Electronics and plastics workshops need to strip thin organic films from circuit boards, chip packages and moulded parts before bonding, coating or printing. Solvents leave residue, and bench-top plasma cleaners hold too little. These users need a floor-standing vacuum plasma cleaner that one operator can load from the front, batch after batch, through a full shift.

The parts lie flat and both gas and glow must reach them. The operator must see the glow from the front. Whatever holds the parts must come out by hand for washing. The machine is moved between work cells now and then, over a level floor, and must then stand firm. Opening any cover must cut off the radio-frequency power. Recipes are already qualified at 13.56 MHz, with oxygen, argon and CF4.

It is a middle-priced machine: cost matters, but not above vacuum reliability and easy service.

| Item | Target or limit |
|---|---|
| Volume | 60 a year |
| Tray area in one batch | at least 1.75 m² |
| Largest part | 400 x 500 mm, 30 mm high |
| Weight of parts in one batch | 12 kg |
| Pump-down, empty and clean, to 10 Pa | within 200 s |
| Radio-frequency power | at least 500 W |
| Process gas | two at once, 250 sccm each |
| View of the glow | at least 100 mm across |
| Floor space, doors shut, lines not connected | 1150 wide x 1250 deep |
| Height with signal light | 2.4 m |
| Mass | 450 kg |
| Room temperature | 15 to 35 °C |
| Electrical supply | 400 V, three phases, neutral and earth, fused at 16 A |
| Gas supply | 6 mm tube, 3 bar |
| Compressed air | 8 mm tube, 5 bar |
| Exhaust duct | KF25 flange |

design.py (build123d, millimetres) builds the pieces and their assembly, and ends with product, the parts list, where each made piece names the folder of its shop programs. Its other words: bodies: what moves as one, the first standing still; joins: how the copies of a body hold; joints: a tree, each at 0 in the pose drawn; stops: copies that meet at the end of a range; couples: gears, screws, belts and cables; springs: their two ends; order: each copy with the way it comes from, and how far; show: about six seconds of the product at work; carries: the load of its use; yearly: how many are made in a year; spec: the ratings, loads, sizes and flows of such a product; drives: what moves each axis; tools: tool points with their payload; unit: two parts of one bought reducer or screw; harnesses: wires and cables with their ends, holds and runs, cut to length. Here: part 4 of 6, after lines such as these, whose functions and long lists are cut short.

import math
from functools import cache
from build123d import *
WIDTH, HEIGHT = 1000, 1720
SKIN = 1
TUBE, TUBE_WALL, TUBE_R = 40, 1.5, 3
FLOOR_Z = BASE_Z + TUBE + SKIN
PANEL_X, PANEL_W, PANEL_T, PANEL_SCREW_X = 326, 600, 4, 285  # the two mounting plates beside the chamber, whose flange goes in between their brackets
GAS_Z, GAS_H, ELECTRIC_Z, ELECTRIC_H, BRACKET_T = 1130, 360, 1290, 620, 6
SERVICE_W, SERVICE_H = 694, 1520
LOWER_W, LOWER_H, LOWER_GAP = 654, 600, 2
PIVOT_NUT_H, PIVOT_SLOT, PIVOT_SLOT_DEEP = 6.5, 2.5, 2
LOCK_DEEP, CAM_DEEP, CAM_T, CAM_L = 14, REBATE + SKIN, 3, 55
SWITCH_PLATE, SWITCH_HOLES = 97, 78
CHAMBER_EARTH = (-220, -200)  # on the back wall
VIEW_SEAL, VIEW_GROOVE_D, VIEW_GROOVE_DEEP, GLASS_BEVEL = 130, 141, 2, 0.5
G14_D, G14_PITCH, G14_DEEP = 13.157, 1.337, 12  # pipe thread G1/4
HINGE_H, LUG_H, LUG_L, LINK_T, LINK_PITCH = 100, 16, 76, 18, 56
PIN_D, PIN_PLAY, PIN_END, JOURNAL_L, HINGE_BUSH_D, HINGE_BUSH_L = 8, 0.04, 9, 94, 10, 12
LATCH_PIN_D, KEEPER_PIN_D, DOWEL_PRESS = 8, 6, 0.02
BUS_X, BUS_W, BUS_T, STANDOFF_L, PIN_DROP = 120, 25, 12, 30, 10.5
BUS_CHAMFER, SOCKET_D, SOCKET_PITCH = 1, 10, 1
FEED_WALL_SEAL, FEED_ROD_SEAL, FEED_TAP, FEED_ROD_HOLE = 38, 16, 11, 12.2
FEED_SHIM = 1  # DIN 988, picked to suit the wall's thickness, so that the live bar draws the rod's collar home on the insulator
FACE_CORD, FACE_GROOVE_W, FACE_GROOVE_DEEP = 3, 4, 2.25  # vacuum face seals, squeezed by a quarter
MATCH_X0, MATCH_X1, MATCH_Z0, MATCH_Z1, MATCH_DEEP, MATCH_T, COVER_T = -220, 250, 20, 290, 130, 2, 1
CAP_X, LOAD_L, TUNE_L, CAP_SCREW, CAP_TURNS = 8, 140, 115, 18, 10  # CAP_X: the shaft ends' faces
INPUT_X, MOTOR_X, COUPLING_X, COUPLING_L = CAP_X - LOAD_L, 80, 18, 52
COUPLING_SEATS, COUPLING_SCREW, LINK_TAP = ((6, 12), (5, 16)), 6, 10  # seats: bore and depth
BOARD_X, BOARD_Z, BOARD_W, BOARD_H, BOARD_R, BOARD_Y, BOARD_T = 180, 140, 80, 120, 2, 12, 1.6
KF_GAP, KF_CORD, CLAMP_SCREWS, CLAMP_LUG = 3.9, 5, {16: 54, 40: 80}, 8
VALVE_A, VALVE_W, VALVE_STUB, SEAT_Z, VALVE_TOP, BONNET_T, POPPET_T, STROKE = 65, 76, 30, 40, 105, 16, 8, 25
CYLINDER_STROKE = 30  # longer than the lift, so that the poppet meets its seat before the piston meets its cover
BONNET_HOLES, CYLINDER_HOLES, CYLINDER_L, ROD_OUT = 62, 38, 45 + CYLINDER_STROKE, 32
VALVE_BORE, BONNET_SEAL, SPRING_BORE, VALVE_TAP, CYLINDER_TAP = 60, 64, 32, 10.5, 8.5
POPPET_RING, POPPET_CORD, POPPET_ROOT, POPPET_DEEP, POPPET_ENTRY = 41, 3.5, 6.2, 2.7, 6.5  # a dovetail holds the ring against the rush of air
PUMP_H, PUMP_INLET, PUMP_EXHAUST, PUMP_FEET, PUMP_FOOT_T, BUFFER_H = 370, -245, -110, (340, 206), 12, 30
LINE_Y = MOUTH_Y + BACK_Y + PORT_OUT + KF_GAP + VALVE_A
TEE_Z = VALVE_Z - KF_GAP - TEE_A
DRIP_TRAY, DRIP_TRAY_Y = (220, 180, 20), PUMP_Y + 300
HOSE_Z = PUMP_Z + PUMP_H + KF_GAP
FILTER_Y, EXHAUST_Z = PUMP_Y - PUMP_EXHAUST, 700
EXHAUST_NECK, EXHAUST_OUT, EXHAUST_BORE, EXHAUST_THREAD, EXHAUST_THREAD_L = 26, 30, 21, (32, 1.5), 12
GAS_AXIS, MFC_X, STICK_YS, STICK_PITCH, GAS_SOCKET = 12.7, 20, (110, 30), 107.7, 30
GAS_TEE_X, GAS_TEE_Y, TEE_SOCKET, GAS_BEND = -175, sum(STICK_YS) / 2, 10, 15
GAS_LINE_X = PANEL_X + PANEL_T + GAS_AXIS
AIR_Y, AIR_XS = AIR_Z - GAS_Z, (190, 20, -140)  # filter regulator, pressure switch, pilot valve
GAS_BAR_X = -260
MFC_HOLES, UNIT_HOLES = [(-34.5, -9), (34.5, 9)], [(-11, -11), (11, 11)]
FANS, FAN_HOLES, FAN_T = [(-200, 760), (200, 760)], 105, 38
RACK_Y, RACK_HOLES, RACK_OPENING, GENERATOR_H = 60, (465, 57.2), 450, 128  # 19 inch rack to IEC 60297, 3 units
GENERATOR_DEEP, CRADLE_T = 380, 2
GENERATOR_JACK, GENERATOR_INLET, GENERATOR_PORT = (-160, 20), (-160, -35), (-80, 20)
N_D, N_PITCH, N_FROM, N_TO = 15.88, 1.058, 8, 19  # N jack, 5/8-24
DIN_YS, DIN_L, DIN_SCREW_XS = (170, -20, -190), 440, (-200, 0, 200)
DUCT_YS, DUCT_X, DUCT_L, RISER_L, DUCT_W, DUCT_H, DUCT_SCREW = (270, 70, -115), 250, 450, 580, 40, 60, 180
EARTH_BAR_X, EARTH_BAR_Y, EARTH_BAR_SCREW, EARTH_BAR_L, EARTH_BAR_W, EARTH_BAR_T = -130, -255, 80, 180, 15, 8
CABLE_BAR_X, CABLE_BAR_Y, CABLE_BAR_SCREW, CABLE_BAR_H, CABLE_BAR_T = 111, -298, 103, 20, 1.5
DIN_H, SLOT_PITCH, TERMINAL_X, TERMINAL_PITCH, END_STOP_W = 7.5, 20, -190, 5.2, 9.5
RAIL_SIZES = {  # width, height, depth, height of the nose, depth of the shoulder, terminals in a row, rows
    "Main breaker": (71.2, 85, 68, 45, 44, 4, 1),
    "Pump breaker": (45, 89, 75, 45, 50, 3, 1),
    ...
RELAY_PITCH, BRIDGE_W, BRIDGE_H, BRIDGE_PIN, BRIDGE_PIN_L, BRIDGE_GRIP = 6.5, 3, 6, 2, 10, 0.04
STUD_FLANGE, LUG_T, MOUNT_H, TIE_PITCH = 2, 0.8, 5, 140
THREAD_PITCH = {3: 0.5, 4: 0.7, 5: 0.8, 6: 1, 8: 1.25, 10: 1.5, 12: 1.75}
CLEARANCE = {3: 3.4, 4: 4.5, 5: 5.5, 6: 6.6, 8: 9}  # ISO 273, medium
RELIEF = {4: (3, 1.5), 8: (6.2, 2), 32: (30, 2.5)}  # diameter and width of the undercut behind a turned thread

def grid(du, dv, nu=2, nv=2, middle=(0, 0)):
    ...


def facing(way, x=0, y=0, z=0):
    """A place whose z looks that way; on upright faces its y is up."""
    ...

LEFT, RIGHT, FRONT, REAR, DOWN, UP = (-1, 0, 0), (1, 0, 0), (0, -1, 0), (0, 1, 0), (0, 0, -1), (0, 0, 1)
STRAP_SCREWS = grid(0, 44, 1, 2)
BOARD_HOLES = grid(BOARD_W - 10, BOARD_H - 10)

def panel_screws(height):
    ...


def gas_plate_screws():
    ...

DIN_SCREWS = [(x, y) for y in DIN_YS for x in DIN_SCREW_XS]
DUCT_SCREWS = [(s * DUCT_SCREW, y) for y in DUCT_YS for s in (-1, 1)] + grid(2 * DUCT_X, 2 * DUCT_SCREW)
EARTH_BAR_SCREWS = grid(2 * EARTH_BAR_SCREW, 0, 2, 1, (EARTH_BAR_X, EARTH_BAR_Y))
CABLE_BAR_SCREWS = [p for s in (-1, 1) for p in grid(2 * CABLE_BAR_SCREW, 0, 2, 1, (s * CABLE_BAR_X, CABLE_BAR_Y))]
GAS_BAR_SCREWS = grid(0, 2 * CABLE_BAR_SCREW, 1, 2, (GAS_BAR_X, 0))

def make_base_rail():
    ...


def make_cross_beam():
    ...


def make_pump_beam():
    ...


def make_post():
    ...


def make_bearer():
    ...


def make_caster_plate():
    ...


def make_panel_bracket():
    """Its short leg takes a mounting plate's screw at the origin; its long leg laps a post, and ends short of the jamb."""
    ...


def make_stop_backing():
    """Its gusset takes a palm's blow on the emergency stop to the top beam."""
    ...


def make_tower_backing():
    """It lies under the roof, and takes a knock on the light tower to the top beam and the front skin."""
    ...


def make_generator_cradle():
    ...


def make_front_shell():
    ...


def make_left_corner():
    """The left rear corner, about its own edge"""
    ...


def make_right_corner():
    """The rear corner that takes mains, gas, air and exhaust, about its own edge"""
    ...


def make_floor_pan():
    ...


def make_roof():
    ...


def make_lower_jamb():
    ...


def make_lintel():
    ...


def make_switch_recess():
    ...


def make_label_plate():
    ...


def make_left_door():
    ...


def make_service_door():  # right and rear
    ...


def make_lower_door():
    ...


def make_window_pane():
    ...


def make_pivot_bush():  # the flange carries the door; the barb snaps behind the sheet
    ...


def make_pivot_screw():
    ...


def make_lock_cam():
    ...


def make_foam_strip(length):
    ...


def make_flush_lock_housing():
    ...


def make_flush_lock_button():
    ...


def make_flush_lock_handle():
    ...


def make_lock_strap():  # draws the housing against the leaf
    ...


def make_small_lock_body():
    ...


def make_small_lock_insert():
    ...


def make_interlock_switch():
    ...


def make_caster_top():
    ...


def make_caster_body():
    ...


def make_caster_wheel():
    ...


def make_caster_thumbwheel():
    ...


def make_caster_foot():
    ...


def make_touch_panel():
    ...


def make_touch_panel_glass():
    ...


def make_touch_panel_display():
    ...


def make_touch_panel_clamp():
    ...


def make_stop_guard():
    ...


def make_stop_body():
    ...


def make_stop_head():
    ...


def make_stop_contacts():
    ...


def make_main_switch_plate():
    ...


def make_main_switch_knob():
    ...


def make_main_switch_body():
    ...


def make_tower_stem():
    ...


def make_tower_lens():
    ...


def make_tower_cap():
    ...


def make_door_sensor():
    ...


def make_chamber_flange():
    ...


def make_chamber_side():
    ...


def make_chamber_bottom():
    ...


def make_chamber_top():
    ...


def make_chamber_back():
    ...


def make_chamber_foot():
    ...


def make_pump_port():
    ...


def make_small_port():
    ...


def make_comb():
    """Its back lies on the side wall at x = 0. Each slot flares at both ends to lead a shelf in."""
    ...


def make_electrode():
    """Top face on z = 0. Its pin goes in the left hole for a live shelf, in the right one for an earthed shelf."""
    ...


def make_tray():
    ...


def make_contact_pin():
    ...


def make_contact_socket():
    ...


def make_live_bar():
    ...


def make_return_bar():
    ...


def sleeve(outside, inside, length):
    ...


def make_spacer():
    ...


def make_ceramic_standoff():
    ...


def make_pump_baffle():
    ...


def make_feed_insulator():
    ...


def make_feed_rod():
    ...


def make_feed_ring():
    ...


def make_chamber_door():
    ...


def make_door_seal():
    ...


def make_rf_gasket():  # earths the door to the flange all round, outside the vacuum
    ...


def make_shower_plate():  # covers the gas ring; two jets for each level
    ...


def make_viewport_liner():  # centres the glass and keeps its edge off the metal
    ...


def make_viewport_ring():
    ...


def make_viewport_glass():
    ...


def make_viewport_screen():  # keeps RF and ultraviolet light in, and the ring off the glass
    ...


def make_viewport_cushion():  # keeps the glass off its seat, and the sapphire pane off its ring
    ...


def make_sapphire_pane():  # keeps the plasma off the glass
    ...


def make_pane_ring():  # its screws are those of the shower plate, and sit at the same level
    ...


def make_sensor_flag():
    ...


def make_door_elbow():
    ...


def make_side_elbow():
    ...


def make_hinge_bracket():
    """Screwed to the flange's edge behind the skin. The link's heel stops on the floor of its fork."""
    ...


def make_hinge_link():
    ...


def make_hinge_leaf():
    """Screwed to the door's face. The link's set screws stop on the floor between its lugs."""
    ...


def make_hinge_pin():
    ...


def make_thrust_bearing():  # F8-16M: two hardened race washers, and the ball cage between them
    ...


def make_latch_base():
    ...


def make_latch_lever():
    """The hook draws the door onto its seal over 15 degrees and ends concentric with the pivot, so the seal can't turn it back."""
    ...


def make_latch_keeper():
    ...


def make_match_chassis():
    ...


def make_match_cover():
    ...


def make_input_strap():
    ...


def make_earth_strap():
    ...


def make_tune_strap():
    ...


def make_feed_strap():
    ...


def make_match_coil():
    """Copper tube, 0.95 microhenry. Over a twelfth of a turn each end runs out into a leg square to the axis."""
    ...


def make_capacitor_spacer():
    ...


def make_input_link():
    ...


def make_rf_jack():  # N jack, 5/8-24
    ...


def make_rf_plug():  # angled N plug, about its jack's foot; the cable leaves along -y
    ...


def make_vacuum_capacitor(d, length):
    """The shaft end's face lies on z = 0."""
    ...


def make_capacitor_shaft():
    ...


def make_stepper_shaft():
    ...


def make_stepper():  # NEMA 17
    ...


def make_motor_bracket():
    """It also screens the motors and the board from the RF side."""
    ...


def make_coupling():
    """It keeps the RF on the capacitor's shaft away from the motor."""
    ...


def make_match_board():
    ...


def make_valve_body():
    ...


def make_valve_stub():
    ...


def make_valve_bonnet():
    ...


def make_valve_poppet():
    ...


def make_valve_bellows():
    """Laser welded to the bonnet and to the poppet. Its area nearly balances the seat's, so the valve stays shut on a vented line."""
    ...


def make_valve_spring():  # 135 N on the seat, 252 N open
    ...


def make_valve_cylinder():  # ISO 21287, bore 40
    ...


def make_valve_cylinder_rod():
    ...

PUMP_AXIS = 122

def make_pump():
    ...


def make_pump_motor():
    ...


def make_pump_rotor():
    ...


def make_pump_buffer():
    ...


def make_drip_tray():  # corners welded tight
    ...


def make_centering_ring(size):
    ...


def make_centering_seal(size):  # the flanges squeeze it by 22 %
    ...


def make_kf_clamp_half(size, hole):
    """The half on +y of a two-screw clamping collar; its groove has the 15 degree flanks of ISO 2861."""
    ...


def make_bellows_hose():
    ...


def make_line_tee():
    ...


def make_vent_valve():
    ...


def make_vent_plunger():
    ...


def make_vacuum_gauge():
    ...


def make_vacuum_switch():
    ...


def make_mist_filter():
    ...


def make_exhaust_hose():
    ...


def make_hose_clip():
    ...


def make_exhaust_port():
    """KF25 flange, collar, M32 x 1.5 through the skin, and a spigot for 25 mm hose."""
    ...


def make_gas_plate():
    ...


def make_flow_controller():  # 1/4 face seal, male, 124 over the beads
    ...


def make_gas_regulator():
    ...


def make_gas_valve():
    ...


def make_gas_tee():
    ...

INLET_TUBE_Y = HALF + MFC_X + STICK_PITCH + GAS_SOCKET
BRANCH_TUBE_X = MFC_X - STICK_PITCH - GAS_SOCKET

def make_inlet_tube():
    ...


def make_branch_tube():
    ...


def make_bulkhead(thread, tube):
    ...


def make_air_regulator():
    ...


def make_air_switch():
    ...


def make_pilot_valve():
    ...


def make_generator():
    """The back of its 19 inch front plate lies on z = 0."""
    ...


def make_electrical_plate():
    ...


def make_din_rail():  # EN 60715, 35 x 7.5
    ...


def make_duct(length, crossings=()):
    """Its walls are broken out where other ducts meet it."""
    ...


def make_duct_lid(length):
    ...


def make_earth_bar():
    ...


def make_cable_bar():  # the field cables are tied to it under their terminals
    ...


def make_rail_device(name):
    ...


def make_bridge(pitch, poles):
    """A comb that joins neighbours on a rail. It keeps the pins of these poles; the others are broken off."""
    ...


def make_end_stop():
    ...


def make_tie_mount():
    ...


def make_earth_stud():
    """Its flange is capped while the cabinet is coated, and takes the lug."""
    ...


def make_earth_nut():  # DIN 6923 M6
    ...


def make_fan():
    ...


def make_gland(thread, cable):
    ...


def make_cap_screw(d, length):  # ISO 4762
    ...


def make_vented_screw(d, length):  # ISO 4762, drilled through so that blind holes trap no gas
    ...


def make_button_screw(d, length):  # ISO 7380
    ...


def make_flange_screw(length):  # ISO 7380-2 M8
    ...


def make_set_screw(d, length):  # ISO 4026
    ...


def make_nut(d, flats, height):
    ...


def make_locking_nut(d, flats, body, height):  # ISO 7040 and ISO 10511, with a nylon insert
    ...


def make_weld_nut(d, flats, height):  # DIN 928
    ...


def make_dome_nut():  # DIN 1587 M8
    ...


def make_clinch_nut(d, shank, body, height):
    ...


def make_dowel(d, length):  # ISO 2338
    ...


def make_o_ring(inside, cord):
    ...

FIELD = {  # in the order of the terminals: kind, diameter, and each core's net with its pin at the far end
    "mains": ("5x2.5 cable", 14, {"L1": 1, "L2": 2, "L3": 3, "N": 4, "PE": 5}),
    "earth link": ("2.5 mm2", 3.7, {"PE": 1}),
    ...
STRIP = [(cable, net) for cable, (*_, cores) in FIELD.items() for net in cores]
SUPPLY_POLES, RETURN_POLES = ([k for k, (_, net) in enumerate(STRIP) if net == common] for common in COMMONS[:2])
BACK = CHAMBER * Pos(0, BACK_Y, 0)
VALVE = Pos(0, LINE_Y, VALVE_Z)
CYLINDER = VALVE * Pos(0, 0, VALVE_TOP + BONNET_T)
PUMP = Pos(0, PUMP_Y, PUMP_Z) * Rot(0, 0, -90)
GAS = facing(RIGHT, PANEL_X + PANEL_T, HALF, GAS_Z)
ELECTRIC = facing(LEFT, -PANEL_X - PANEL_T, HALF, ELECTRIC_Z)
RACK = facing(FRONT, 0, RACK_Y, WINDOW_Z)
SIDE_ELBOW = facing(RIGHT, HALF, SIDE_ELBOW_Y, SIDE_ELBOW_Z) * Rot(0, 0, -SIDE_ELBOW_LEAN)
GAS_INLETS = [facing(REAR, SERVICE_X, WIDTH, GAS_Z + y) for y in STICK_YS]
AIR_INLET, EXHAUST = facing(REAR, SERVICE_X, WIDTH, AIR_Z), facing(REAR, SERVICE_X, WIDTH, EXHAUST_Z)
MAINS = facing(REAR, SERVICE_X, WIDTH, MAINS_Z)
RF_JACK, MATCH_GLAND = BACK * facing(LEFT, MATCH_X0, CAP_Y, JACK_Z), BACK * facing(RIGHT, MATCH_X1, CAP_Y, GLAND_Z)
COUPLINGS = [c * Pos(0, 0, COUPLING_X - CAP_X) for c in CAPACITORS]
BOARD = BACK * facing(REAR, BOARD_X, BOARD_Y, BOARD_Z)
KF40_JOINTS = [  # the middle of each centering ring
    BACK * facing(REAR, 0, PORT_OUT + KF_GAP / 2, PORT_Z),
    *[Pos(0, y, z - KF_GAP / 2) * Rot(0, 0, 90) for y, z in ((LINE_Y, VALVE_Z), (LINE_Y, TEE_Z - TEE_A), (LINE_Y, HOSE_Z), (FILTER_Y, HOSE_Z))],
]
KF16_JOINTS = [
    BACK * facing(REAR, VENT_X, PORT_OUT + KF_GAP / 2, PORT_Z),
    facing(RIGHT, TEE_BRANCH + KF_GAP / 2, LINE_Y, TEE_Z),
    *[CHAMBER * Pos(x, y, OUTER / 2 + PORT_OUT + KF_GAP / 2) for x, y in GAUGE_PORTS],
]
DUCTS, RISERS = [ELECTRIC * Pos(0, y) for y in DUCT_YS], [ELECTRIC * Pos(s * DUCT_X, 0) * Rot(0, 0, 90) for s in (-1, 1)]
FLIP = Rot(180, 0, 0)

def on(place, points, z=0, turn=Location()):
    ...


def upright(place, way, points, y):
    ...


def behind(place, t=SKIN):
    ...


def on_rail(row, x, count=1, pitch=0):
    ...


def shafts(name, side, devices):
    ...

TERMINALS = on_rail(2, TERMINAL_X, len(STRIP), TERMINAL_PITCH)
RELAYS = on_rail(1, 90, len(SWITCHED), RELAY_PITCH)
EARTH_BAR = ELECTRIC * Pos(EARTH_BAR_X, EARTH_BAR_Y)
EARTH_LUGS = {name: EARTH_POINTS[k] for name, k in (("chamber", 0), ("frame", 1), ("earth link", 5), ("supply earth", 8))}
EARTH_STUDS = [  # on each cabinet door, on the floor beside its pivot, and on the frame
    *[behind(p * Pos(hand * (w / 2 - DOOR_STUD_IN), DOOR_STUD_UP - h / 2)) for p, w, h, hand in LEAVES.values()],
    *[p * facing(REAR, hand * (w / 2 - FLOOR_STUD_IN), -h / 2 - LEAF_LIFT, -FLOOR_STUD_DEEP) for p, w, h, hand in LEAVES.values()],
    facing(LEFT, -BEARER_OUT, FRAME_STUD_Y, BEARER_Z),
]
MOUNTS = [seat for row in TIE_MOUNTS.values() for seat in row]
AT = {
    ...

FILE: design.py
    "Coupling screw": [c * Pos(0, flat + 8, z) * Rot(-90, 0, 0) for flat, z in ((2, COUPLING_L - COUPLING_SCREW), (2.5, COUPLING_SCREW)) for c in COUPLINGS],
    "Match board": [BOARD],
    "Board standoff": on(BOARD, BOARD_HOLES, -BOARD_Y),
    "Board screw": on(BOARD, BOARD_HOLES, BOARD_T),
    "Match gland": [MATCH_GLAND],
    "Match gland nut": [behind(MATCH_GLAND, MATCH_T)],
    # isolation valve
    "Valve body": [VALVE],
    "Valve stub": [VALVE, VALVE * facing(REAR, 0, -VALVE_A, VALVE_A)],
    "Valve poppet": [VALVE * Pos(0, 0, SEAT_Z)],
    "Poppet O-ring": [VALVE * Pos(0, 0, SEAT_Z + POPPET_DEEP / 2)],
    **{f"Valve {part}": [VALVE * Pos(0, 0, SEAT_Z + POPPET_T)] for part in ("bellows", "spring")},
    "Valve bonnet": [VALVE * Pos(0, 0, VALVE_TOP)],
    "Bonnet O-ring": [VALVE * Pos(0, 0, VALVE_TOP - FACE_GROOVE_DEEP / 2)],
    "Bonnet screw": on(CYLINDER, grid(BONNET_HOLES, BONNET_HOLES)),
    "Valve cylinder": [CYLINDER],
    "Valve cylinder rod": [CYLINDER],
    "Cylinder screw": on(CYLINDER, grid(CYLINDER_HOLES, CYLINDER_HOLES), CYLINDER_L - 7),
    # pump and vacuum line
    "Pump": [PUMP],
    "Pump motor": [PUMP],
    "Pump rotor": [PUMP * facing(RIGHT, z=PUMP_AXIS)],
    "Pump buffer": on(PUMP, grid(*PUMP_FEET), -BUFFER_H),
    "Buffer bolt": on(PUMP, grid(*PUMP_FEET), -BUFFER_H - SKIN - TUBE_WALL, FLIP),
    "Pump nut": on(PUMP, grid(*PUMP_FEET), PUMP_FOOT_T),
    "Drip tray": [facing(DOWN, 0, DRIP_TRAY_Y, FLOOR_Z)],
    "Bellows hose": [Pos(0, LINE_Y, HOSE_Z)],
    "Line tee": [Pos(0, LINE_Y, TEE_Z)],
    **{f"KF40 {part}": KF40_JOINTS for part in ("ring", "seal", "clamp cap")},
    "KF40 clamp": [p * Rot(0, 0, 180) for p in KF40_JOINTS],
    **{f"KF16 {part}": KF16_JOINTS for part in ("ring", "seal", "clamp cap")},
    "KF16 clamp": [p * Rot(0, 0, 180) for p in KF16_JOINTS],
    "Clamp screw": [q for size, joints in ((40, KF40_JOINTS), (16, KF16_JOINTS)) for p in joints for q in upright(p, REAR, grid(CLAMP_SCREWS[size], 0, 2, 1), CLAMP_LUG)],
    **{f"Vent {part}": [p * Pos(0, 0, KF_GAP / 2) for p in KF16_JOINTS[:2]] for part in ("valve", "plunger")},
    "Vacuum gauge": [KF16_JOINTS[2] * Pos(0, 0, KF_GAP / 2)],
    "Vacuum switch": [KF16_JOINTS[3] * Pos(0, 0, KF_GAP / 2)],
    "Mist filter": [Pos(0, FILTER_Y, HOSE_Z)],
    "Exhaust hose": [Pos(0, FILTER_Y, EXHAUST_Z)],
    "Hose clip": [facing(RIGHT, 70, FILTER_Y, EXHAUST_Z), EXHAUST * Pos(0, 0, -32)],
    "Exhaust port": [EXHAUST * Pos(0, 0, EXHAUST_OUT) * FLIP],
    "Exhaust nut": [behind(EXHAUST)],
    # gas and air
    "Gas plate": [GAS],
    "Plate screw": on(ELECTRIC, panel_screws(ELECTRIC_H)) + on(GAS, panel_screws(GAS_H)),
    "Gas unit screw": on(GAS, gas_plate_screws(), -PANEL_T, FLIP),
    "Flow controller": on(GAS, [(MFC_X, y) for y in STICK_YS]),
    "Gas regulator": on(GAS, [(MFC_X + STICK_PITCH, y) for y in STICK_YS]),
    "Gas valve": on(GAS, [(MFC_X - STICK_PITCH, y) for y in STICK_YS], turn=Rot(0, 0, 180)),
    "Face seal gasket": [GAS * facing((s, 0, 0), MFC_X + s * 62, y, GAS_AXIS) for s in (-1, 1) for y in STICK_YS],
    "Branch tube": [GAS * Pos(BRANCH_TUBE_X, y, GAS_AXIS) * turn for y, turn in zip(STICK_YS, (Location(), FLIP))],
    "Gas tee": [GAS * Pos(GAS_TEE_X, GAS_TEE_Y, GAS_AXIS)],
    "Inlet tube": [Pos(GAS_LINE_X, INLET_TUBE_Y, GAS_Z + y) for y in STICK_YS],
    "Gas inlet": GAS_INLETS,
    "Gas inlet nut": [behind(p) for p in GAS_INLETS],
    "Side elbow": [SIDE_ELBOW],
    "Elbow nut": [behind(SIDE_ELBOW)],
    "Air inlet": [AIR_INLET],
    "Air inlet nut": [behind(AIR_INLET)],
    **{name: on(GAS, [(x, AIR_Y)]) for name, x in zip(("Air regulator", "Air switch", "Pilot valve"), AIR_XS)},
    # electrics
    "Generator": [RACK],
    "RF plug": [RF_JACK, *on(RACK, [GENERATOR_JACK], -GENERATOR_DEEP, FLIP)],
    "Rack nut": on(RACK, grid(*RACK_HOLES), -CRADLE_T, FLIP),
    "Rack screw": on(RACK, grid(*RACK_HOLES), 3),
    "Electrical plate": [ELECTRIC],
    "DIN rail": on(ELECTRIC, [(0, y) for y in DIN_YS]),
    "Rail screw": on(ELECTRIC, DIN_SCREWS, 1) + on(ELECTRIC, DUCT_SCREWS, 2) + on(ELECTRIC, CABLE_BAR_SCREWS, CABLE_BAR_T) + on(GAS, GAS_BAR_SCREWS, CABLE_BAR_T),
    "Cable bar": [*[ELECTRIC * Pos(s * CABLE_BAR_X, CABLE_BAR_Y) for s in (-1, 1)], GAS * Pos(GAS_BAR_X, 0) * Rot(0, 0, 90)],
    "Wire duct": DUCTS,
    "Wire duct lid": DUCTS,
    "Riser duct": RISERS,
    "Riser duct lid": RISERS,
    "Earth bar": [EARTH_BAR],
    "Earth bar screw": on(ELECTRIC, EARTH_BAR_SCREWS, EARTH_BAR_T),
    "Main breaker": on_rail(0, -170),
    "Pump breaker": on_rail(0, -108),
    "Generator breaker": on_rail(0, -65),
    "Control breaker": on_rail(0, -36, 2, 18.5),
    "Phase relay": on_rail(0, 5),
    "Contactor": on_rail(0, 44, 3, 47),
    "Power supply": on_rail(0, 190),
    "PLC": on_rail(1, -150),
    "Analogue module": on_rail(1, -72, 2, 46),
    "Safety relay": on_rail(1, 40),
    "Interface relay": RELAYS,
    "Terminal": [place for place, (_, net) in zip(TERMINALS, STRIP) if net != "PE"],
    "Earth terminal": [place for place, (_, net) in zip(TERMINALS, STRIP) if net == "PE"],
    "Supply bridge": shafts("Terminal", 1, TERMINALS[:1]),
    "Return bridge": shafts("Terminal", -1, TERMINALS[:1]),
    "Long relay bridge": shafts("Interface relay", 1, RELAYS[:1]),
    "Short relay bridge": shafts("Interface relay", -1, RELAYS[::4]),
    "Roof fan": on(Location(), FANS, HEIGHT - SKIN),
    "Fan screw": [p for fan in FANS for p in on(Pos(*fan), grid(FAN_HOLES, FAN_HOLES), HEIGHT)],
    "Fan nut": [p for fan in FANS for p in on(Pos(*fan), grid(FAN_HOLES, FAN_HOLES), HEIGHT - SKIN - FAN_T, FLIP)],
    "Mains gland": [MAINS],
    "Mains gland nut": [behind(MAINS)],
    "Tie mount": [place for _, place in MOUNTS],
    "Earth stud": EARTH_STUDS,
    "Earth nut": [p * Pos(0, 0, STUD_FLANGE + LUG_T) for p in EARTH_STUDS],
    "Lug screw": on(EARTH_BAR, EARTH_LUGS.values(), EARTH_BAR_T + LUG_T),
    "Chamber earth screw": upright(BACK, REAR, [CHAMBER_EARTH], LUG_T),
}
AT["End stop"] = [AT[name][min(0, -s)] * Pos(s * ((RAIL_SIZES[name][0] + END_STOP_W) / 2 + 0.2), 0)
                  for row in (("Main breaker", "Power supply"), ("PLC", "Interface relay"), ("Terminal", "Terminal")) for s, name in zip((-1, 1), row)]


def placed(name, piece):
    return [place * piece for place in AT[name]]


if __name__ == "__main__":
    assembly = Compound(children=[
        *placed("Base rail", make_base_rail()),  # Base rail
        *placed("Cross beam", make_cross_beam()),  # Cross beam
        *placed("Pump beam", make_pump_beam()),  # Pump beam
        *placed("Post", make_post()),  # Post
        *placed("Bearer", make_bearer()),  # Bearer
        *placed("Caster plate", make_caster_plate()),  # Caster plate
        *placed("Panel bracket", make_panel_bracket()),  # Panel bracket
        *placed("Stop backing", make_stop_backing()),  # Stop backing
        *placed("Tower backing", make_tower_backing()),  # Tower backing
        *placed("Generator cradle", make_generator_cradle()),  # Generator cradle
        *placed("Front shell", make_front_shell()),  # Front shell
        *placed("Left corner", make_left_corner()),  # Left corner
        *placed("Right corner", make_right_corner()),  # Right corner
        *placed("Floor pan", make_floor_pan()),  # Floor pan
        *placed("Roof", make_roof()),  # Roof
        *placed("Lower jamb", make_lower_jamb()),  # Lower jamb
        *placed("Lintel", make_lintel()),  # Lintel
        *placed("Switch recess", make_switch_recess()),  # Switch recess
        *placed("Label plate", make_label_plate()),  # Label plate
        *placed("Caster top", make_caster_top()),  # Caster top
        *placed("Caster body", make_caster_body()),  # Caster body
        *placed("Caster wheel", make_caster_wheel()),  # Caster wheel
        *placed("Caster thumbwheel", make_caster_thumbwheel()),  # Caster thumbwheel
        *placed("Caster foot", make_caster_foot()),  # Caster foot
        *placed("Caster screw", make_cap_screw(8, 12)),  # Caster screw
        *placed("Lower door", make_lower_door()),  # Lower door
        *placed("Left door", make_left_door()),  # Left door
        *placed("Service door", make_service_door()),  # Service door
        *placed("Window pane", make_window_pane()),  # Window pane
        *placed("Pivot nut", make_weld_nut(8, 14, PIVOT_NUT_H)),  # Pivot nut
        *placed("Pivot screw", make_pivot_screw()),  # Pivot screw
        *placed("Pivot bush", make_pivot_bush()),  # Pivot bush
        *placed("Flush lock housing", make_flush_lock_housing()),  # Flush lock housing
        *placed("Flush lock button", make_flush_lock_button()),  # Flush lock button
        *placed("Flush lock handle", make_flush_lock_handle()),  # Flush lock handle
        *placed("Lock strap", make_lock_strap()),  # Lock strap
        *placed("Lock strap screw", make_button_screw(4, 8)),  # Lock strap screw
        *placed("Small lock body", make_small_lock_body()),  # Small lock body
        *placed("Small lock insert", make_small_lock_insert()),  # Small lock insert
        *placed("Small lock nut", make_nut(22, 27, 4)),  # Small lock nut
        *placed("Lock cam", make_lock_cam()),  # Lock cam
        *placed("Cam screw", make_button_screw(5, 10)),  # Cam screw
        *placed("Short foam strip", make_foam_strip(LOWER_H - 10)),  # Short foam strip
        *placed("Long foam strip", make_foam_strip(SERVICE_H - 10)),  # Long foam strip
        *placed("Interlock switch", make_interlock_switch()),  # Interlock switch
        *placed("Interlock nut", make_nut(10, 13, 3)),  # Interlock nut
        *placed("Touch panel", make_touch_panel()),  # Touch panel
        *placed("Touch panel glass", make_touch_panel_glass()),  # Touch panel glass
        *placed("Touch panel display", make_touch_panel_display()),  # Touch panel display
        *placed("Touch panel clamp", make_touch_panel_clamp()),  # Touch panel clamp
        *placed("Stop guard", make_stop_guard()),  # Stop guard
        *placed("Stop body", make_stop_body()),  # Stop body
        *placed("Stop head", make_stop_head()),  # Stop head
        *placed("Stop contacts", make_stop_contacts()),  # Stop contacts
        *placed("Stop nut", make_nut(22, 27, 4)),  # Stop nut

        *placed("Main switch plate", make_main_switch_plate()),  # Main switch plate
        *placed("Main switch knob", make_main_switch_knob()),  # Main switch knob
        *placed("Main switch body", make_main_switch_body()),  # Main switch body
        *placed("Main switch screw", make_button_screw(4, 25)),  # Main switch screw
        *placed("Tower stem", make_tower_stem()),  # Tower stem
        *placed("Tower lens", make_tower_lens()),  # Tower lens
        *placed("Tower cap", make_tower_cap()),  # Tower cap
        *placed("Tower nut", make_nut(22, 27, 4)),  # Tower nut
        *placed("Door sensor", make_door_sensor()),  # Door sensor
        *placed("Sensor nut", make_nut(12, 17, 4)),  # Sensor nut
        *placed("Chamber flange", make_chamber_flange()),  # Chamber flange
        *placed("Chamber side", make_chamber_side()),  # Chamber side
        *placed("Chamber bottom", make_chamber_bottom()),  # Chamber bottom
        *placed("Chamber top", make_chamber_top()),  # Chamber top
        *placed("Chamber back", make_chamber_back()),  # Chamber back
        *placed("Chamber foot", make_chamber_foot()),  # Chamber foot
        *placed("Chamber bolt", make_flange_screw(20)),  # Chamber bolt
        *placed("Pump port", make_pump_port()),  # Pump port
        *placed("Small port", make_small_port()),  # Small port
        *placed("Comb", make_comb()),  # Comb
        *placed("Comb screw", make_vented_screw(5, 25)),  # Comb screw
        *placed("Electrode", make_electrode()),  # Electrode
        *placed("Tray", make_tray()),  # Tray
        *placed("Contact pin", make_contact_pin()),  # Contact pin
        *placed("Contact nut", make_nut(4, 7, 3.2)),  # Contact nut
        *placed("Contact socket", make_contact_socket()),  # Contact socket
        *placed("Live bar", make_live_bar()),  # Live bar
        *placed("Return bar", make_return_bar()),  # Return bar
        *placed("Ceramic standoff", make_ceramic_standoff()),  # Ceramic standoff
        *placed("Spacer", make_spacer()),  # Spacer
        *placed("Live bar screw", make_vented_screw(6, 20)),  # Live bar screw
        *placed("Return bar screw", make_vented_screw(6, 55)),  # Return bar screw
        *placed("Pump baffle", make_pump_baffle()),  # Pump baffle
        *placed("Baffle screw", make_vented_screw(6, 45)),  # Baffle screw
        *placed("Feed insulator", make_feed_insulator()),  # Feed insulator
        *placed("Feed rod", make_feed_rod()),  # Feed rod
        *placed("Feed ring", make_feed_ring()),  # Feed ring
        *placed("Feed wall O-ring", make_o_ring(FEED_WALL_SEAL, FACE_CORD)),  # Feed wall O-ring
        *placed("Feed rod O-ring", make_o_ring(FEED_ROD_SEAL, FACE_CORD)),  # Feed rod O-ring
        *placed("Feed screw", make_cap_screw(5, 30)),  # Feed screw
        *placed("Feed shim", sleeve(12, 6, FEED_SHIM)),  # Feed shim
        *placed("Chamber door", make_chamber_door()),  # Chamber door
        *placed("Door seal", make_door_seal()),  # Door seal
        *placed("RF gasket", make_rf_gasket()),  # RF gasket
        *placed("Shower plate", make_shower_plate()),  # Shower plate
        *placed("Shower screw", make_vented_screw(4, 10)),  # Shower screw
        *placed("Viewport O-ring", make_o_ring(VIEW_SEAL, 4)),  # Viewport O-ring
        *placed("Viewport cushion", make_viewport_cushion()),  # Viewport cushion
        *placed("Viewport liner", make_viewport_liner()),  # Viewport liner
        *placed("Viewport glass", make_viewport_glass()),  # Viewport glass
        *placed("Viewport screen", make_viewport_screen()),  # Viewport screen
        *placed("Viewport ring", make_viewport_ring()),  # Viewport ring
        *placed("Viewport screw", make_cap_screw(5, 20)),  # Viewport screw
        *placed("Sapphire pane", make_sapphire_pane()),  # Sapphire pane
        *placed("Pane ring", make_pane_ring()),  # Pane ring
        *placed("Sensor flag", make_sensor_flag()),  # Sensor flag
        *placed("Flag screw", make_cap_screw(4, 12)),  # Flag screw
        *placed("Door elbow", make_door_elbow()),  # Door elbow
        *placed("Hinge bracket", make_hinge_bracket()),  # Hinge bracket
        *placed("Bracket screw", make_cap_screw(8, 35)),  # Bracket screw
        *placed("Hinge link", make_hinge_link()),  # Hinge link
        *placed("Hinge bush", sleeve(HINGE_BUSH_D, PIN_D + 0.02, HINGE_BUSH_L)),  # Hinge bush
        *placed("Float screw", make_set_screw(5, 16)),  # Float screw
        *placed("Hinge leaf", make_hinge_leaf()),  # Hinge leaf
        *placed("Leaf screw", make_cap_screw(8, 30)),  # Leaf screw
        *placed("Thrust bearing", make_thrust_bearing()),  # Thrust bearing
        *placed("Hinge pin", make_hinge_pin()),  # Hinge pin
        *placed("Dome nut", make_dome_nut()),  # Dome nut
        *placed("Latch base", make_latch_base()),  # Latch base
        *placed("Latch lever", make_latch_lever()),  # Latch lever
        *placed("Latch keeper", make_latch_keeper()),  # Latch keeper
        *placed("Latch pin", make_dowel(LATCH_PIN_D, 36)),  # Latch pin
        *placed("Latch wave washer", sleeve(16, 8.4, 0.5)),  # Latch wave washer
        *placed("Latch screw", make_cap_screw(6, 16)),  # Latch screw
        *placed("Keeper pin", make_dowel(KEEPER_PIN_D, 36)),  # Keeper pin
        *placed("Keeper screw", make_cap_screw(6, 40)),  # Keeper screw
        *placed("Match chassis", make_match_chassis()),  # Match chassis
        *placed("Match cover", make_match_cover()),  # Match cover
        *placed("Motor bracket", make_motor_bracket()),  # Motor bracket
        *placed("Input strap", make_input_strap()),  # Input strap
        *placed("Earth strap", make_earth_strap()),  # Earth strap
        *placed("Tune strap", make_tune_strap()),  # Tune strap
        *placed("Feed strap", make_feed_strap()),  # Feed strap
        *placed("Match coil", make_match_coil()),  # Match coil
        *placed("Capacitor spacer", make_capacitor_spacer()),  # Capacitor spacer
        *placed("Input link", make_input_link()),  # Input link
        *placed("Chassis screw", make_cap_screw(6, 12)),  # Chassis screw
        *placed("Cover nut", make_clinch_nut(4, 5.4, 7.9, 2)),  # Cover nut
        *placed("Cover screw", make_button_screw(4, 8)),  # Cover screw
        *placed("Strap screw", make_cap_screw(6, 10)),  # Strap screw
        *placed("Match foot screw", make_cap_screw(5, 16)),  # Match foot screw
        *placed("Tune capacitor", make_vacuum_capacitor(55, TUNE_L)),  # Tune capacitor
        *placed("Load capacitor", make_vacuum_capacitor(73, LOAD_L)),  # Load capacitor
        *placed("Tune shaft", make_capacitor_shaft()),  # Tune shaft
        *placed("Load shaft", make_capacitor_shaft()),  # Load shaft
        *placed("Spacer screw", make_cap_screw(6, 35)),  # Spacer screw
        *placed("Capacitor screw", make_cap_screw(4, 8)),  # Capacitor screw
        *placed("Link screw", make_cap_screw(4, 10)),  # Link screw
        *placed("RF jack", make_rf_jack()),  # RF jack
        *placed("Jack nut", make_nut(16, 20, 3)),  # Jack nut
        *placed("Stepper", make_stepper()),  # Stepper
        *placed("Stepper shaft", make_stepper_shaft()),  # Stepper shaft
        *placed("Stepper screw", make_cap_screw(3, 6)),  # Stepper screw
        *placed("Coupling", make_coupling()),  # Coupling
        *placed("Coupling screw", make_set_screw(4, 8)),  # Coupling screw
        *placed("Match board", make_match_board()),  # Match board
        *placed("Board standoff", sleeve(4.2, 3, BOARD_Y)),  # Board standoff
        *placed("Board screw", make_cap_screw(3, 6)),  # Board screw
        *placed("Match gland", make_gland(16, FIELD["match"][1])),  # Match gland
        *placed("Match gland nut", make_nut(16, 20, 3)),  # Match gland nut
        *placed("Valve body", make_valve_body()),  # Valve body
        *placed("Valve stub", make_valve_stub()),  # Valve stub
        *placed("Valve poppet", make_valve_poppet()),  # Valve poppet
        *placed("Poppet O-ring", make_o_ring(POPPET_RING, POPPET_CORD)),  # Poppet O-ring
        *placed("Valve bellows", make_valve_bellows()),  # Valve bellows
        *placed("Valve spring", make_valve_spring()),  # Valve spring
        *placed("Valve bonnet", make_valve_bonnet()),  # Valve bonnet
        *placed("Bonnet O-ring", make_o_ring(BONNET_SEAL, FACE_CORD)),  # Bonnet O-ring
        *placed("Bonnet screw", make_cap_screw(5, 25)),  # Bonnet screw
        *placed("Valve cylinder", make_valve_cylinder()),  # Valve cylinder
        *placed("Valve cylinder rod", make_valve_cylinder_rod()),  # Valve cylinder rod
        *placed("Cylinder screw", make_cap_screw(5, 75)),  # Cylinder screw
        *placed("Pump", make_pump()),  # Pump
        *placed("Pump motor", make_pump_motor()),  # Pump motor
        *placed("Pump rotor", make_pump_rotor()),  # Pump rotor
        *placed("Pump buffer", make_pump_buffer()),  # Pump buffer
        *placed("Buffer bolt", make_flange_screw(12)),  # Buffer bolt
        *placed("Pump nut", make_locking_nut(8, 13, 6.8, 9.2)),  # Pump nut
        *placed("Drip tray", make_drip_tray()),  # Drip tray
        *placed("Bellows hose", make_bellows_hose()),  # Bellows hose
        *placed("Line tee", make_line_tee()),  # Line tee
        *placed("KF40 ring", make_centering_ring(40)),  # KF40 ring
        *placed("KF40 seal", make_centering_seal(40)),  # KF40 seal
        *placed("KF40 clamp", make_kf_clamp_half(40, 5)),  # KF40 clamp
        *placed("KF40 clamp cap", make_kf_clamp_half(40, CLEARANCE[5])),  # KF40 clamp cap
        *placed("KF16 ring", make_centering_ring(16)),  # KF16 ring
        *placed("KF16 seal", make_centering_seal(16)),  # KF16 seal
        *placed("KF16 clamp", make_kf_clamp_half(16, 5)),  # KF16 clamp
        *placed("KF16 clamp cap", make_kf_clamp_half(16, CLEARANCE[5])),  # KF16 clamp cap
        *placed("Clamp screw", make_cap_screw(5, 16)),  # Clamp screw
        *placed("Vent valve", make_vent_valve()),  # Vent valve
        *placed("Vent plunger", make_vent_plunger()),  # Vent plunger
        *placed("Vacuum gauge", make_vacuum_gauge()),  # Vacuum gauge
        *placed("Vacuum switch", make_vacuum_switch()),  # Vacuum switch
        *placed("Mist filter", make_mist_filter()),  # Mist filter
        *placed("Exhaust hose", make_exhaust_hose()),  # Exhaust hose
        *placed("Hose clip", make_hose_clip()),  # Hose clip
        *placed("Exhaust port", make_exhaust_port()),  # Exhaust port
        *placed("Exhaust nut", make_nut(32, 36, 7)),  # Exhaust nut
        *placed("Gas plate", make_gas_plate()),  # Gas plate
        *placed("Plate screw", make_button_screw(6, 10)),  # Plate screw
        *placed("Gas unit screw", make_button_screw(4, 10)),  # Gas unit screw
        *placed("Flow controller", make_flow_controller()),  # Flow controller
        *placed("Gas regulator", make_gas_regulator()),  # Gas regulator
        *placed("Gas valve", make_gas_valve()),  # Gas valve
        *placed("Face seal gasket", sleeve(11.9, 5.6, 0.7)),  # Face seal gasket
        *placed("Branch tube", make_branch_tube()),  # Branch tube
        *placed("Inlet tube", make_inlet_tube()),  # Inlet tube
        *placed("Gas tee", make_gas_tee()),  # Gas tee
        *placed("Gas inlet", make_bulkhead(12, 6)),  # Gas inlet
        *placed("Gas inlet nut", make_nut(12, 17, 4)),  # Gas inlet nut
        *placed("Side elbow", make_side_elbow()),  # Side elbow
        *placed("Elbow nut", make_nut(G14_D, 17, 5)),  # Elbow nut
        *placed("Air inlet", make_bulkhead(16, 8)),  # Air inlet
        *placed("Air inlet nut", make_nut(16, 20, 3)),  # Air inlet nut
        *placed("Air regulator", make_air_regulator()),  # Air regulator
        *placed("Air switch", make_air_switch()),  # Air switch
        *placed("Pilot valve", make_pilot_valve()),  # Pilot valve
        *placed("Generator", make_generator()),  # Generator
        *placed("RF plug", make_rf_plug()),  # RF plug
        *placed("Rack nut", make_weld_nut(6, 10, 5)),  # Rack nut
        *placed("Rack screw", make_button_screw(6, 12)),  # Rack screw
        *placed("Electrical plate", make_electrical_plate()),  # Electrical plate
        *placed("DIN rail", make_din_rail()),  # DIN rail
        *placed("Rail screw", make_button_screw(4, 6)),  # Rail screw
        *placed("Wire duct", make_duct(DUCT_L)),  # Wire duct
        *placed("Wire duct lid", make_duct_lid(DUCT_L)),  # Wire duct lid
        *placed("Riser duct", make_duct(RISER_L, DUCT_YS)),  # Riser duct
        *placed("Riser duct lid", make_duct_lid(RISER_L)),  # Riser duct lid
        *placed("Earth bar", make_earth_bar()),  # Earth bar
        *placed("Cable bar", make_cable_bar()),  # Cable bar
        *placed("Earth bar screw", make_cap_screw(4, 12)),  # Earth bar screw
        *placed("Main breaker", make_rail_device("Main breaker")),  # Main breaker
        *placed("Pump breaker", make_rail_device("Pump breaker")),  # Pump breaker
        *placed("Generator breaker", make_rail_device("Generator breaker")),  # Generator breaker
        *placed("Control breaker", make_rail_device("Control breaker")),  # Control breaker
        *placed("Phase relay", make_rail_device("Phase relay")),  # Phase relay
        *placed("Contactor", make_rail_device("Contactor")),  # Contactor
        *placed("Power supply", make_rail_device("Power supply")),  # Power supply
        *placed("PLC", make_rail_device("PLC")),  # PLC
        *placed("Analogue module", make_rail_device("Analogue module")),  # Analogue module
        *placed("Safety relay", make_rail_device("Safety relay")),  # Safety relay
        *placed("Interface relay", make_rail_device("Interface relay")),  # Interface relay
        *placed("Terminal", make_rail_device("Terminal")),  # Terminal
        *placed("Earth terminal", make_rail_device("Terminal")),  # Earth terminal
        *placed("Supply bridge", make_bridge(TERMINAL_PITCH, SUPPLY_POLES)),  # Supply bridge
        *placed("Return bridge", make_bridge(TERMINAL_PITCH, RETURN_POLES)),  # Return bridge
        *placed("Long relay bridge", make_bridge(RELAY_PITCH, range(8))),  # Long relay bridge
        *placed("Short relay bridge", make_bridge(RELAY_PITCH, range(4))),  # Short relay bridge
        *placed("End stop", make_end_stop()),  # End stop
        *placed("Roof fan", make_fan()),  # Roof fan
        *placed("Fan screw", make_button_screw(4, 45)),  # Fan screw
        *placed("Fan nut", make_locking_nut(4, 7, 3.2, 5)),  # Fan nut
        *placed("Mains gland", make_gland(25, FIELD["mains"][1])),  # Mains gland
        *placed("Mains gland nut", make_nut(25, 30, 5)),  # Mains gland nut
        *placed("Tie mount", make_tie_mount()),  # Tie mount
        *placed("Earth stud", make_earth_stud()),  # Earth stud
        *placed("Earth nut", make_earth_nut()),  # Earth nut
        *placed("Lug screw", make_cap_screw(5, 8)),  # Lug screw
        *placed("Chamber earth screw", make_cap_screw(6, 12)),  # Chamber earth screw
    ])


# ---------------------------------------------------------------- pieces

S235, DC01, SS316 = "mild steel S235", "steel DC01", "stainless steel 316L"
AL5052, AL5083, AL6061 = "aluminium 5052-H32", "aluminium 5083", "aluminium 6061-T6"
GREY, BLACK, HARD_ANODISED = "#c9c9cd paint", "black anodised", "#423a2a anodised"
CASTER = "levelling caster, 50 mm wheel, foot on an M12 lead screw, 250 kg"
FLUSH_LOCK = "flush swing-handle lock 34 x 142 with key button"
SMALL_LOCK = "quarter-turn lock, 22 mm hole, slotted insert"
TOUCH_PANEL = "touch panel 7 inch, cut-out 192 x 138, 24 V 6 W"
STOP_BUTTON = "emergency stop button 22 mm for a guard collar, dished 40 mm head, twist release, 2 NC"
MAIN_SWITCH = "rotary main switch 32 A 400 V, 4-pole, plate 97 x 100"
SIGNAL_TOWER = "light tower 50 mm, three colours in one lens, LED 24 V 3 W"
TUNE_CAPACITOR = "variable vacuum capacitor 25 to 500 pF 8 kV, 10 turns, tapped at both ends"
LOAD_CAPACITOR = "variable vacuum capacitor 150 to 1500 pF 5 kV, 10 turns, tapped at both ends"
STEPPER = "stepper motor NEMA 17 x 40 with 6-pin socket, D shaft 5, 0.42 N m, 1.5 A"
AIR_CYLINDER = f"compact air cylinder 40 x {CYLINDER_STROKE}, inside thread M8"
VANE_PUMP = "two-stage rotary vane pump 40 m3/h with PFPE oil, KF40, motor 400 V 1100 W"  # mineral oil would burn in oxygen
VENT_VALVE = "vent valve KF16 with silencer, solenoid actuator 24 V 8 W, shut at rest"


def made(material, finish, threads=None):
    return {"material": material, "finish": finish, **({"threads": threads} if threads else {})}


def unit(name, material, finish, grams, threads=None, **more):
    return {"bought": name, "grams": grams, **made(material, finish, threads), **more}


def thread(male, d, pitch, start, end, places=((0, 0),)):
    return [{"male": male, "d": d, "pitch": pitch, "from": [x, y, start], "to": [x, y, end]} for x, y in places]


def standard(name):
    return {"bought": name, "material": "stainless steel 304", "finish": "stainless"}


def vented(d, length):
    grams = round(0.006 * d * d * (length + 2.2 * d), 1)
    return unit(f"vented socket cap screw M{d} x {length}", "stainless steel 316", "stainless", grams, thread(True, d, THREAD_PITCH[d], 0, -length))


def flanged(length):
    return unit(f"flanged button head socket screw M8 x {length}, ISO 7380-2", "steel", "zinc steel", round(4.5 + 0.32 * length, 1), thread(True, 8, THREAD_PITCH[8], 0, -length))


def o_ring(inside, cord):
    return {"bought": f"ORING {inside}x{cord}", "material": "rubber FKM", "finish": "black rubber"}


def panel_nut(d, pitch, height):
    return unit(f"panel nut M{d} x {pitch}", "brass", "nickel", round(0.07 * d * height, 1), thread(False, d, pitch, 0, height))


def rail_unit(name, grams):
    return unit(f"snap-on {name}", "PA6-GF30 V0", "light grey plastic", grams)


def capacitor_threads(length):
    return thread(False, 6, 1, -length, 10 - length) + thread(False, 4, 0.7, 0, -8, grid(0, 2 * CAP_SCREW, 1, 2))


def clamp_threads(size):
    return [{"male": False, "d": 5, "pitch": 0.8, "from": [x, 1, z], "to": [x, CLAMP_LUG, z]} for x, z in grid(CLAMP_SCREWS[size], 0, 2, 1)]


def face_seal(male, start, end):  # 9/16-18
    return [{"male": male, "d": 14.29, "pitch": 1.411, "from": [start, 0, GAS_AXIS], "to": [end, 0, GAS_AXIS]}]


SPINDLE_THREAD = thread(False, 5, 0.8, 0.2 - CAM_DEEP - CAM_T, 8 - CAM_DEEP)
PIN_THREADS = [t for s in (1, -1) for t in thread(True, PIN_D, THREAD_PITCH[PIN_D], s * (JOURNAL_L / 2 + RELIEF[PIN_D][1]), s * (HINGE_H / 2 + PIN_END))]
UNIT_THREADS = thread(False, 4, 0.7, 0, 7, UNIT_HOLES)
GENERATOR_THREAD = thread(True, N_D, N_PITCH, -GENERATOR_DEEP - N_FROM, -GENERATOR_DEEP - N_TO, [GENERATOR_JACK])
GAS_UNIT_THREADS = UNIT_THREADS + face_seal(False, -57.7, -48)
MFC_THREADS = thread(False, 4, 0.7, 0, 7, MFC_HOLES) + face_seal(True, 57.2, 47) + face_seal(True, -57.2, -47)

PIECES = {
    # frame and skin
    "Base rail": made(S235, GREY),
    "Cross beam": made(S235, GREY),
    "Pump beam": made(S235, GREY),
    "Post": made(S235, GREY),
    "Bearer": made(S235, GREY),
    "Caster plate": made(S235, GREY),
    "Panel bracket": made(S235, GREY),
    "Stop backing": made(S235, GREY),
    "Tower backing": made(S235, GREY),
    "Generator cradle": made(DC01, GREY),
    "Front shell": made(DC01, GREY),
    "Left corner": made(DC01, GREY),
    "Right corner": made(DC01, GREY),
    "Floor pan": made(DC01, GREY),
    "Roof": made(DC01, GREY),
    "Lower jamb": made(DC01, GREY),
    "Lintel": made(DC01, GREY),
    "Switch recess": made(DC01, GREY),
    "Label plate": made("acrylic", "white plastic"),
    # casters
    "Caster top": unit(CASTER, "steel", "zinc steel", 380),
    "Caster body": unit(CASTER, "aluminium", "#e4e2dc paint", 420),
    "Caster wheel": unit(CASTER, "PA6", "black plastic", 60),
    "Caster thumbwheel": unit(CASTER, "PA6", "#a81834 plastic", 40),
    "Caster foot": unit(CASTER, "steel", "black paint", 130),
    "Caster screw": standard("ISO4762 M8x12"),
    # cabinet doors
    "Lower door": made(DC01, GREY),
    "Left door": made(DC01, GREY),
    "Service door": made(DC01, GREY),
    "Window pane": made("acrylic", "#17141a plastic"),
    "Pivot nut": unit("square weld nut DIN 928 M8", S235, GREY, 7, thread(False, 8, 1.25, 0, PIVOT_NUT_H)),
    "Pivot screw": made("stainless steel 303", "stainless", thread(True, 8, 1.25, -RELIEF[8][1], -PIVOT_NUT_H)),
    "Pivot bush": made("acetal (POM)", "black plastic"),
    "Flush lock housing": unit(FLUSH_LOCK, "zinc", "black paint", 150, thread(False, 4, 0.7, -LOCK_DEEP, -5, STRAP_SCREWS)),
    "Flush lock button": unit(FLUSH_LOCK, "zinc", "chrome", 20),
    "Flush lock handle": unit(FLUSH_LOCK, "zinc", "black paint", 60, SPINDLE_THREAD),
    "Lock strap": made("galvanised steel DX51D", "zinc steel"),
    "Lock strap screw": standard("ISO7380 M4x8"),
    "Small lock body": unit(SMALL_LOCK, "zinc", "chrome", 45, thread(True, 22, 1.5, 0, -20)),
    "Small lock insert": unit(SMALL_LOCK, "zinc", "chrome", 20, SPINDLE_THREAD),
    "Small lock nut": panel_nut(22, 1.5, 4),
    "Lock cam": made(S235, "zinc steel"),
    "Cam screw": standard("ISO7380 M5x10"),
    "Short foam strip": unit("adhesive foam strip 6 x 3, 590 long", "foam", "black rubber", 2),
    "Long foam strip": unit("adhesive foam strip 6 x 3, 1510 long", "foam", "black rubber", 5),
    "Interlock switch": unit("door interlock switch, plunger, M10 bush, 2 NC, 24 V 3 A", "PA6", "black plastic", 30, thread(True, 10, 1, -SKIN, 8)),
    "Interlock nut": panel_nut(10, 1, 3),
    # controls
    "Touch panel": unit(TOUCH_PANEL, "PC-ABS V0", "#ececec plastic", 600),
    "Touch panel glass": unit(TOUCH_PANEL, "glass", "#18181a paint", 20),
    "Touch panel display": unit(TOUCH_PANEL, "glass", "#4a4a4c paint", 50),
    "Touch panel clamp": unit("panel mounting clip with M4 screw", "steel", "zinc steel", 10),
    "Stop guard": unit("guard collar for a 22 mm emergency stop", "PA6", "#ffb412 plastic", 20),
    "Stop body": unit(STOP_BUTTON, "PA6", "black plastic", 14, thread(True, 22, 1.5, 0, -14)),
    "Stop head": unit(STOP_BUTTON, "PA6", "#f83c20 plastic", 14),
    "Stop contacts": unit(STOP_BUTTON, "PA6", "grey plastic", 28),
    "Stop nut": panel_nut(22, 1.5, 4),
    "Main switch plate": unit(MAIN_SWITCH, "PA6", "black plastic", 80),
    "Main switch knob": unit(MAIN_SWITCH, "PA6", "black plastic", 50),
    "Main switch body": unit(MAIN_SWITCH, "PA6-GF30 V0", "grey plastic", 250, thread(False, 4, 0.7, 0, -9, grid(SWITCH_HOLES, SWITCH_HOLES))),
    "Main switch screw": standard("ISO7380 M4x25"),
    "Tower stem": unit(SIGNAL_TOWER, "aluminium", "#efeeea paint", 260, thread(True, 22, 1.5, 0, -14) + thread(True, 20, 1.5, 353, 365)),
    "Tower lens": unit(SIGNAL_TOWER, "PC", "#f4f4f0 plastic", 100),
    "Tower cap": unit(SIGNAL_TOWER, "PC", "white plastic", 30, thread(False, 20, 1.5, 353, 367)),
    "Tower nut": panel_nut(22, 1.5, 4),
    "Door sensor": unit("inductive sensor M12 x 60, flush, 4 mm, PNP 24 V, with lead", "brass, nickel plated", "nickel", 28, thread(True, 12, 1, 4.5, -37.5)),
    "Sensor nut": panel_nut(12, 1, 4),
    # chamber
    "Chamber flange": made(AL5083, "aluminium"),
    "Chamber side": made(AL5083, "aluminium"),
    "Chamber bottom": made(AL5083, "aluminium"),
    "Chamber top": made(AL5083, "aluminium"),
    "Chamber back": made(AL5083, "aluminium"),
    "Chamber foot": made(AL5083, "aluminium"),
    "Chamber bolt": flanged(20),
    "Pump port": made(AL6061, "aluminium"),
    "Small port": made(AL6061, "aluminium"),
    # electrodes
    "Comb": made("PTFE", "white plastic"),
    "Comb screw": vented(5, 25),
    "Electrode": made(AL5052, "aluminium"),
    "Tray": made(AL5052, "aluminium"),
    "Contact pin": made(SS316, "stainless", thread(True, 4, 0.7, -1.5, -7)),
    "Contact nut": standard("ISO4032 M4"),
    "Contact socket": unit("spring contact socket 6 mm, M10 x 1, 80 A", "beryllium copper", "nickel", 8, thread(True, SOCKET_D, SOCKET_PITCH, 0, -BUS_T)),
    "Live bar": made(AL6061, "aluminium"),
    "Return bar": made(AL6061, "aluminium"),
    "Ceramic standoff": unit("alumina standoff 20 x 30, M6 stud and socket", "ceramic Al2O3", "white ceramic", 38, thread(True, 6, 1, 0, -10) + thread(False, 6, 1, STANDOFF_L, STANDOFF_L - 11)),
    "Spacer": made(AL6061, "aluminium"),
    "Live bar screw": vented(6, 20),
    "Return bar screw": vented(6, 55),
    "Pump baffle": made(AL5052, "aluminium"),
    "Baffle screw": vented(6, 45),
    "Feed insulator": made("PTFE", "white plastic"),
    "Feed rod": made(AL6061, "aluminium"),
    "Feed ring": made(AL6061, "aluminium"),
    "Feed wall O-ring": o_ring(FEED_WALL_SEAL, FACE_CORD),
    "Feed rod O-ring": o_ring(FEED_ROD_SEAL, FACE_CORD),
    "Feed screw": standard("ISO4762 M5x30"),
    "Feed shim": unit(f"shim ring 6 x 12 x {FEED_SHIM}, stainless, DIN 988", "stainless steel 304", "stainless", 0.7),
    # chamber door
    "Chamber door": made(AL6061, "#c9c9cc anodised"),
    "Door seal": unit("O-ring 655 x 7 FKM", "rubber FKM", "black rubber", 150),
    "RF gasket": unit("shielding gasket 4 x 3, metallised fabric over foam, conductive adhesive, 2170 long", "foam", "nickel", 9),
    "Shower plate": made(AL5052, "aluminium"),
    "Shower screw": vented(4, 10),
    "Viewport O-ring": o_ring(VIEW_SEAL, 4),
    "Viewport cushion": made("PTFE", "white plastic"),
    "Viewport liner": unit("PTFE strip 13.5 x 0.8, 475 long", "PTFE", "white plastic", 11),
    "Viewport glass": made("quartz glass", "clear"),
    "Viewport screen": unit("shielding window 150 x 1, conductive coat, ultraviolet filter", "PC", "#ee9cec clear", 21),
    "Viewport ring": made(AL6061, BLACK),
    "Viewport screw": standard("ISO4762 M5x20"),
    "Sapphire pane": unit("sapphire disc 150 x 2, polished", "ceramic Al2O3", "clear", 141),
    "Pane ring": made(AL6061, "aluminium"),
    "Sensor flag": made(S235, "blackened steel"),
    "Flag screw": standard("ISO4762 M4x12"),
    # both elbows are stainless steel in a black nylon jacket, and the door's has an O-ring under its collar
    "Door elbow": unit("swivel elbow G1/4 for 6 mm tube in 18.5 conduit", SS316, "black plastic", 70, thread(True, G14_D, G14_PITCH, 0, -9)),
    "Hinge bracket": made(AL6061, HARD_ANODISED),
    "Bracket screw": standard("ISO4762 M8x35"),
    "Hinge link": made(AL6061, HARD_ANODISED),
    "Hinge bush": unit("wrapped plain bush 8 x 10 x 12", "bronze", "bronze", 3),
    "Float screw": {"bought": "ISO4026 M5x16", "finish": "blackened steel"},
    "Hinge leaf": made(AL6061, HARD_ANODISED),
    "Leaf screw": standard("ISO4762 M8x30"),
    "Thrust bearing": unit("thrust ball bearing F8-16M, 8 x 16 x 5", "bearing steel 100Cr6", "ground steel", 4),
    "Hinge pin": made("stainless steel 17-4PH", "stainless", PIN_THREADS),  # from bar as sold, H1150
    "Dome nut": standard("DIN1587 M8"),
    "Latch base": made(AL6061, BLACK),
    "Latch lever": made("steel C45", "blackened steel"),
    "Latch keeper": made(AL6061, BLACK),
    "Latch pin": {"bought": "ISO2338 8x36"},
    "Latch wave washer": {"bought": "DIN137 M8"},
    "Latch screw": standard("ISO4762 M6x16"),
    "Keeper pin": {"bought": "ISO2338 6x36"},
    "Keeper screw": standard("ISO4762 M6x40"),
    # matching unit
    "Match chassis": made(AL5052, "aluminium"),
    "Match cover": made(AL5052, "aluminium"),
    "Motor bracket": made(AL5052, "aluminium"),
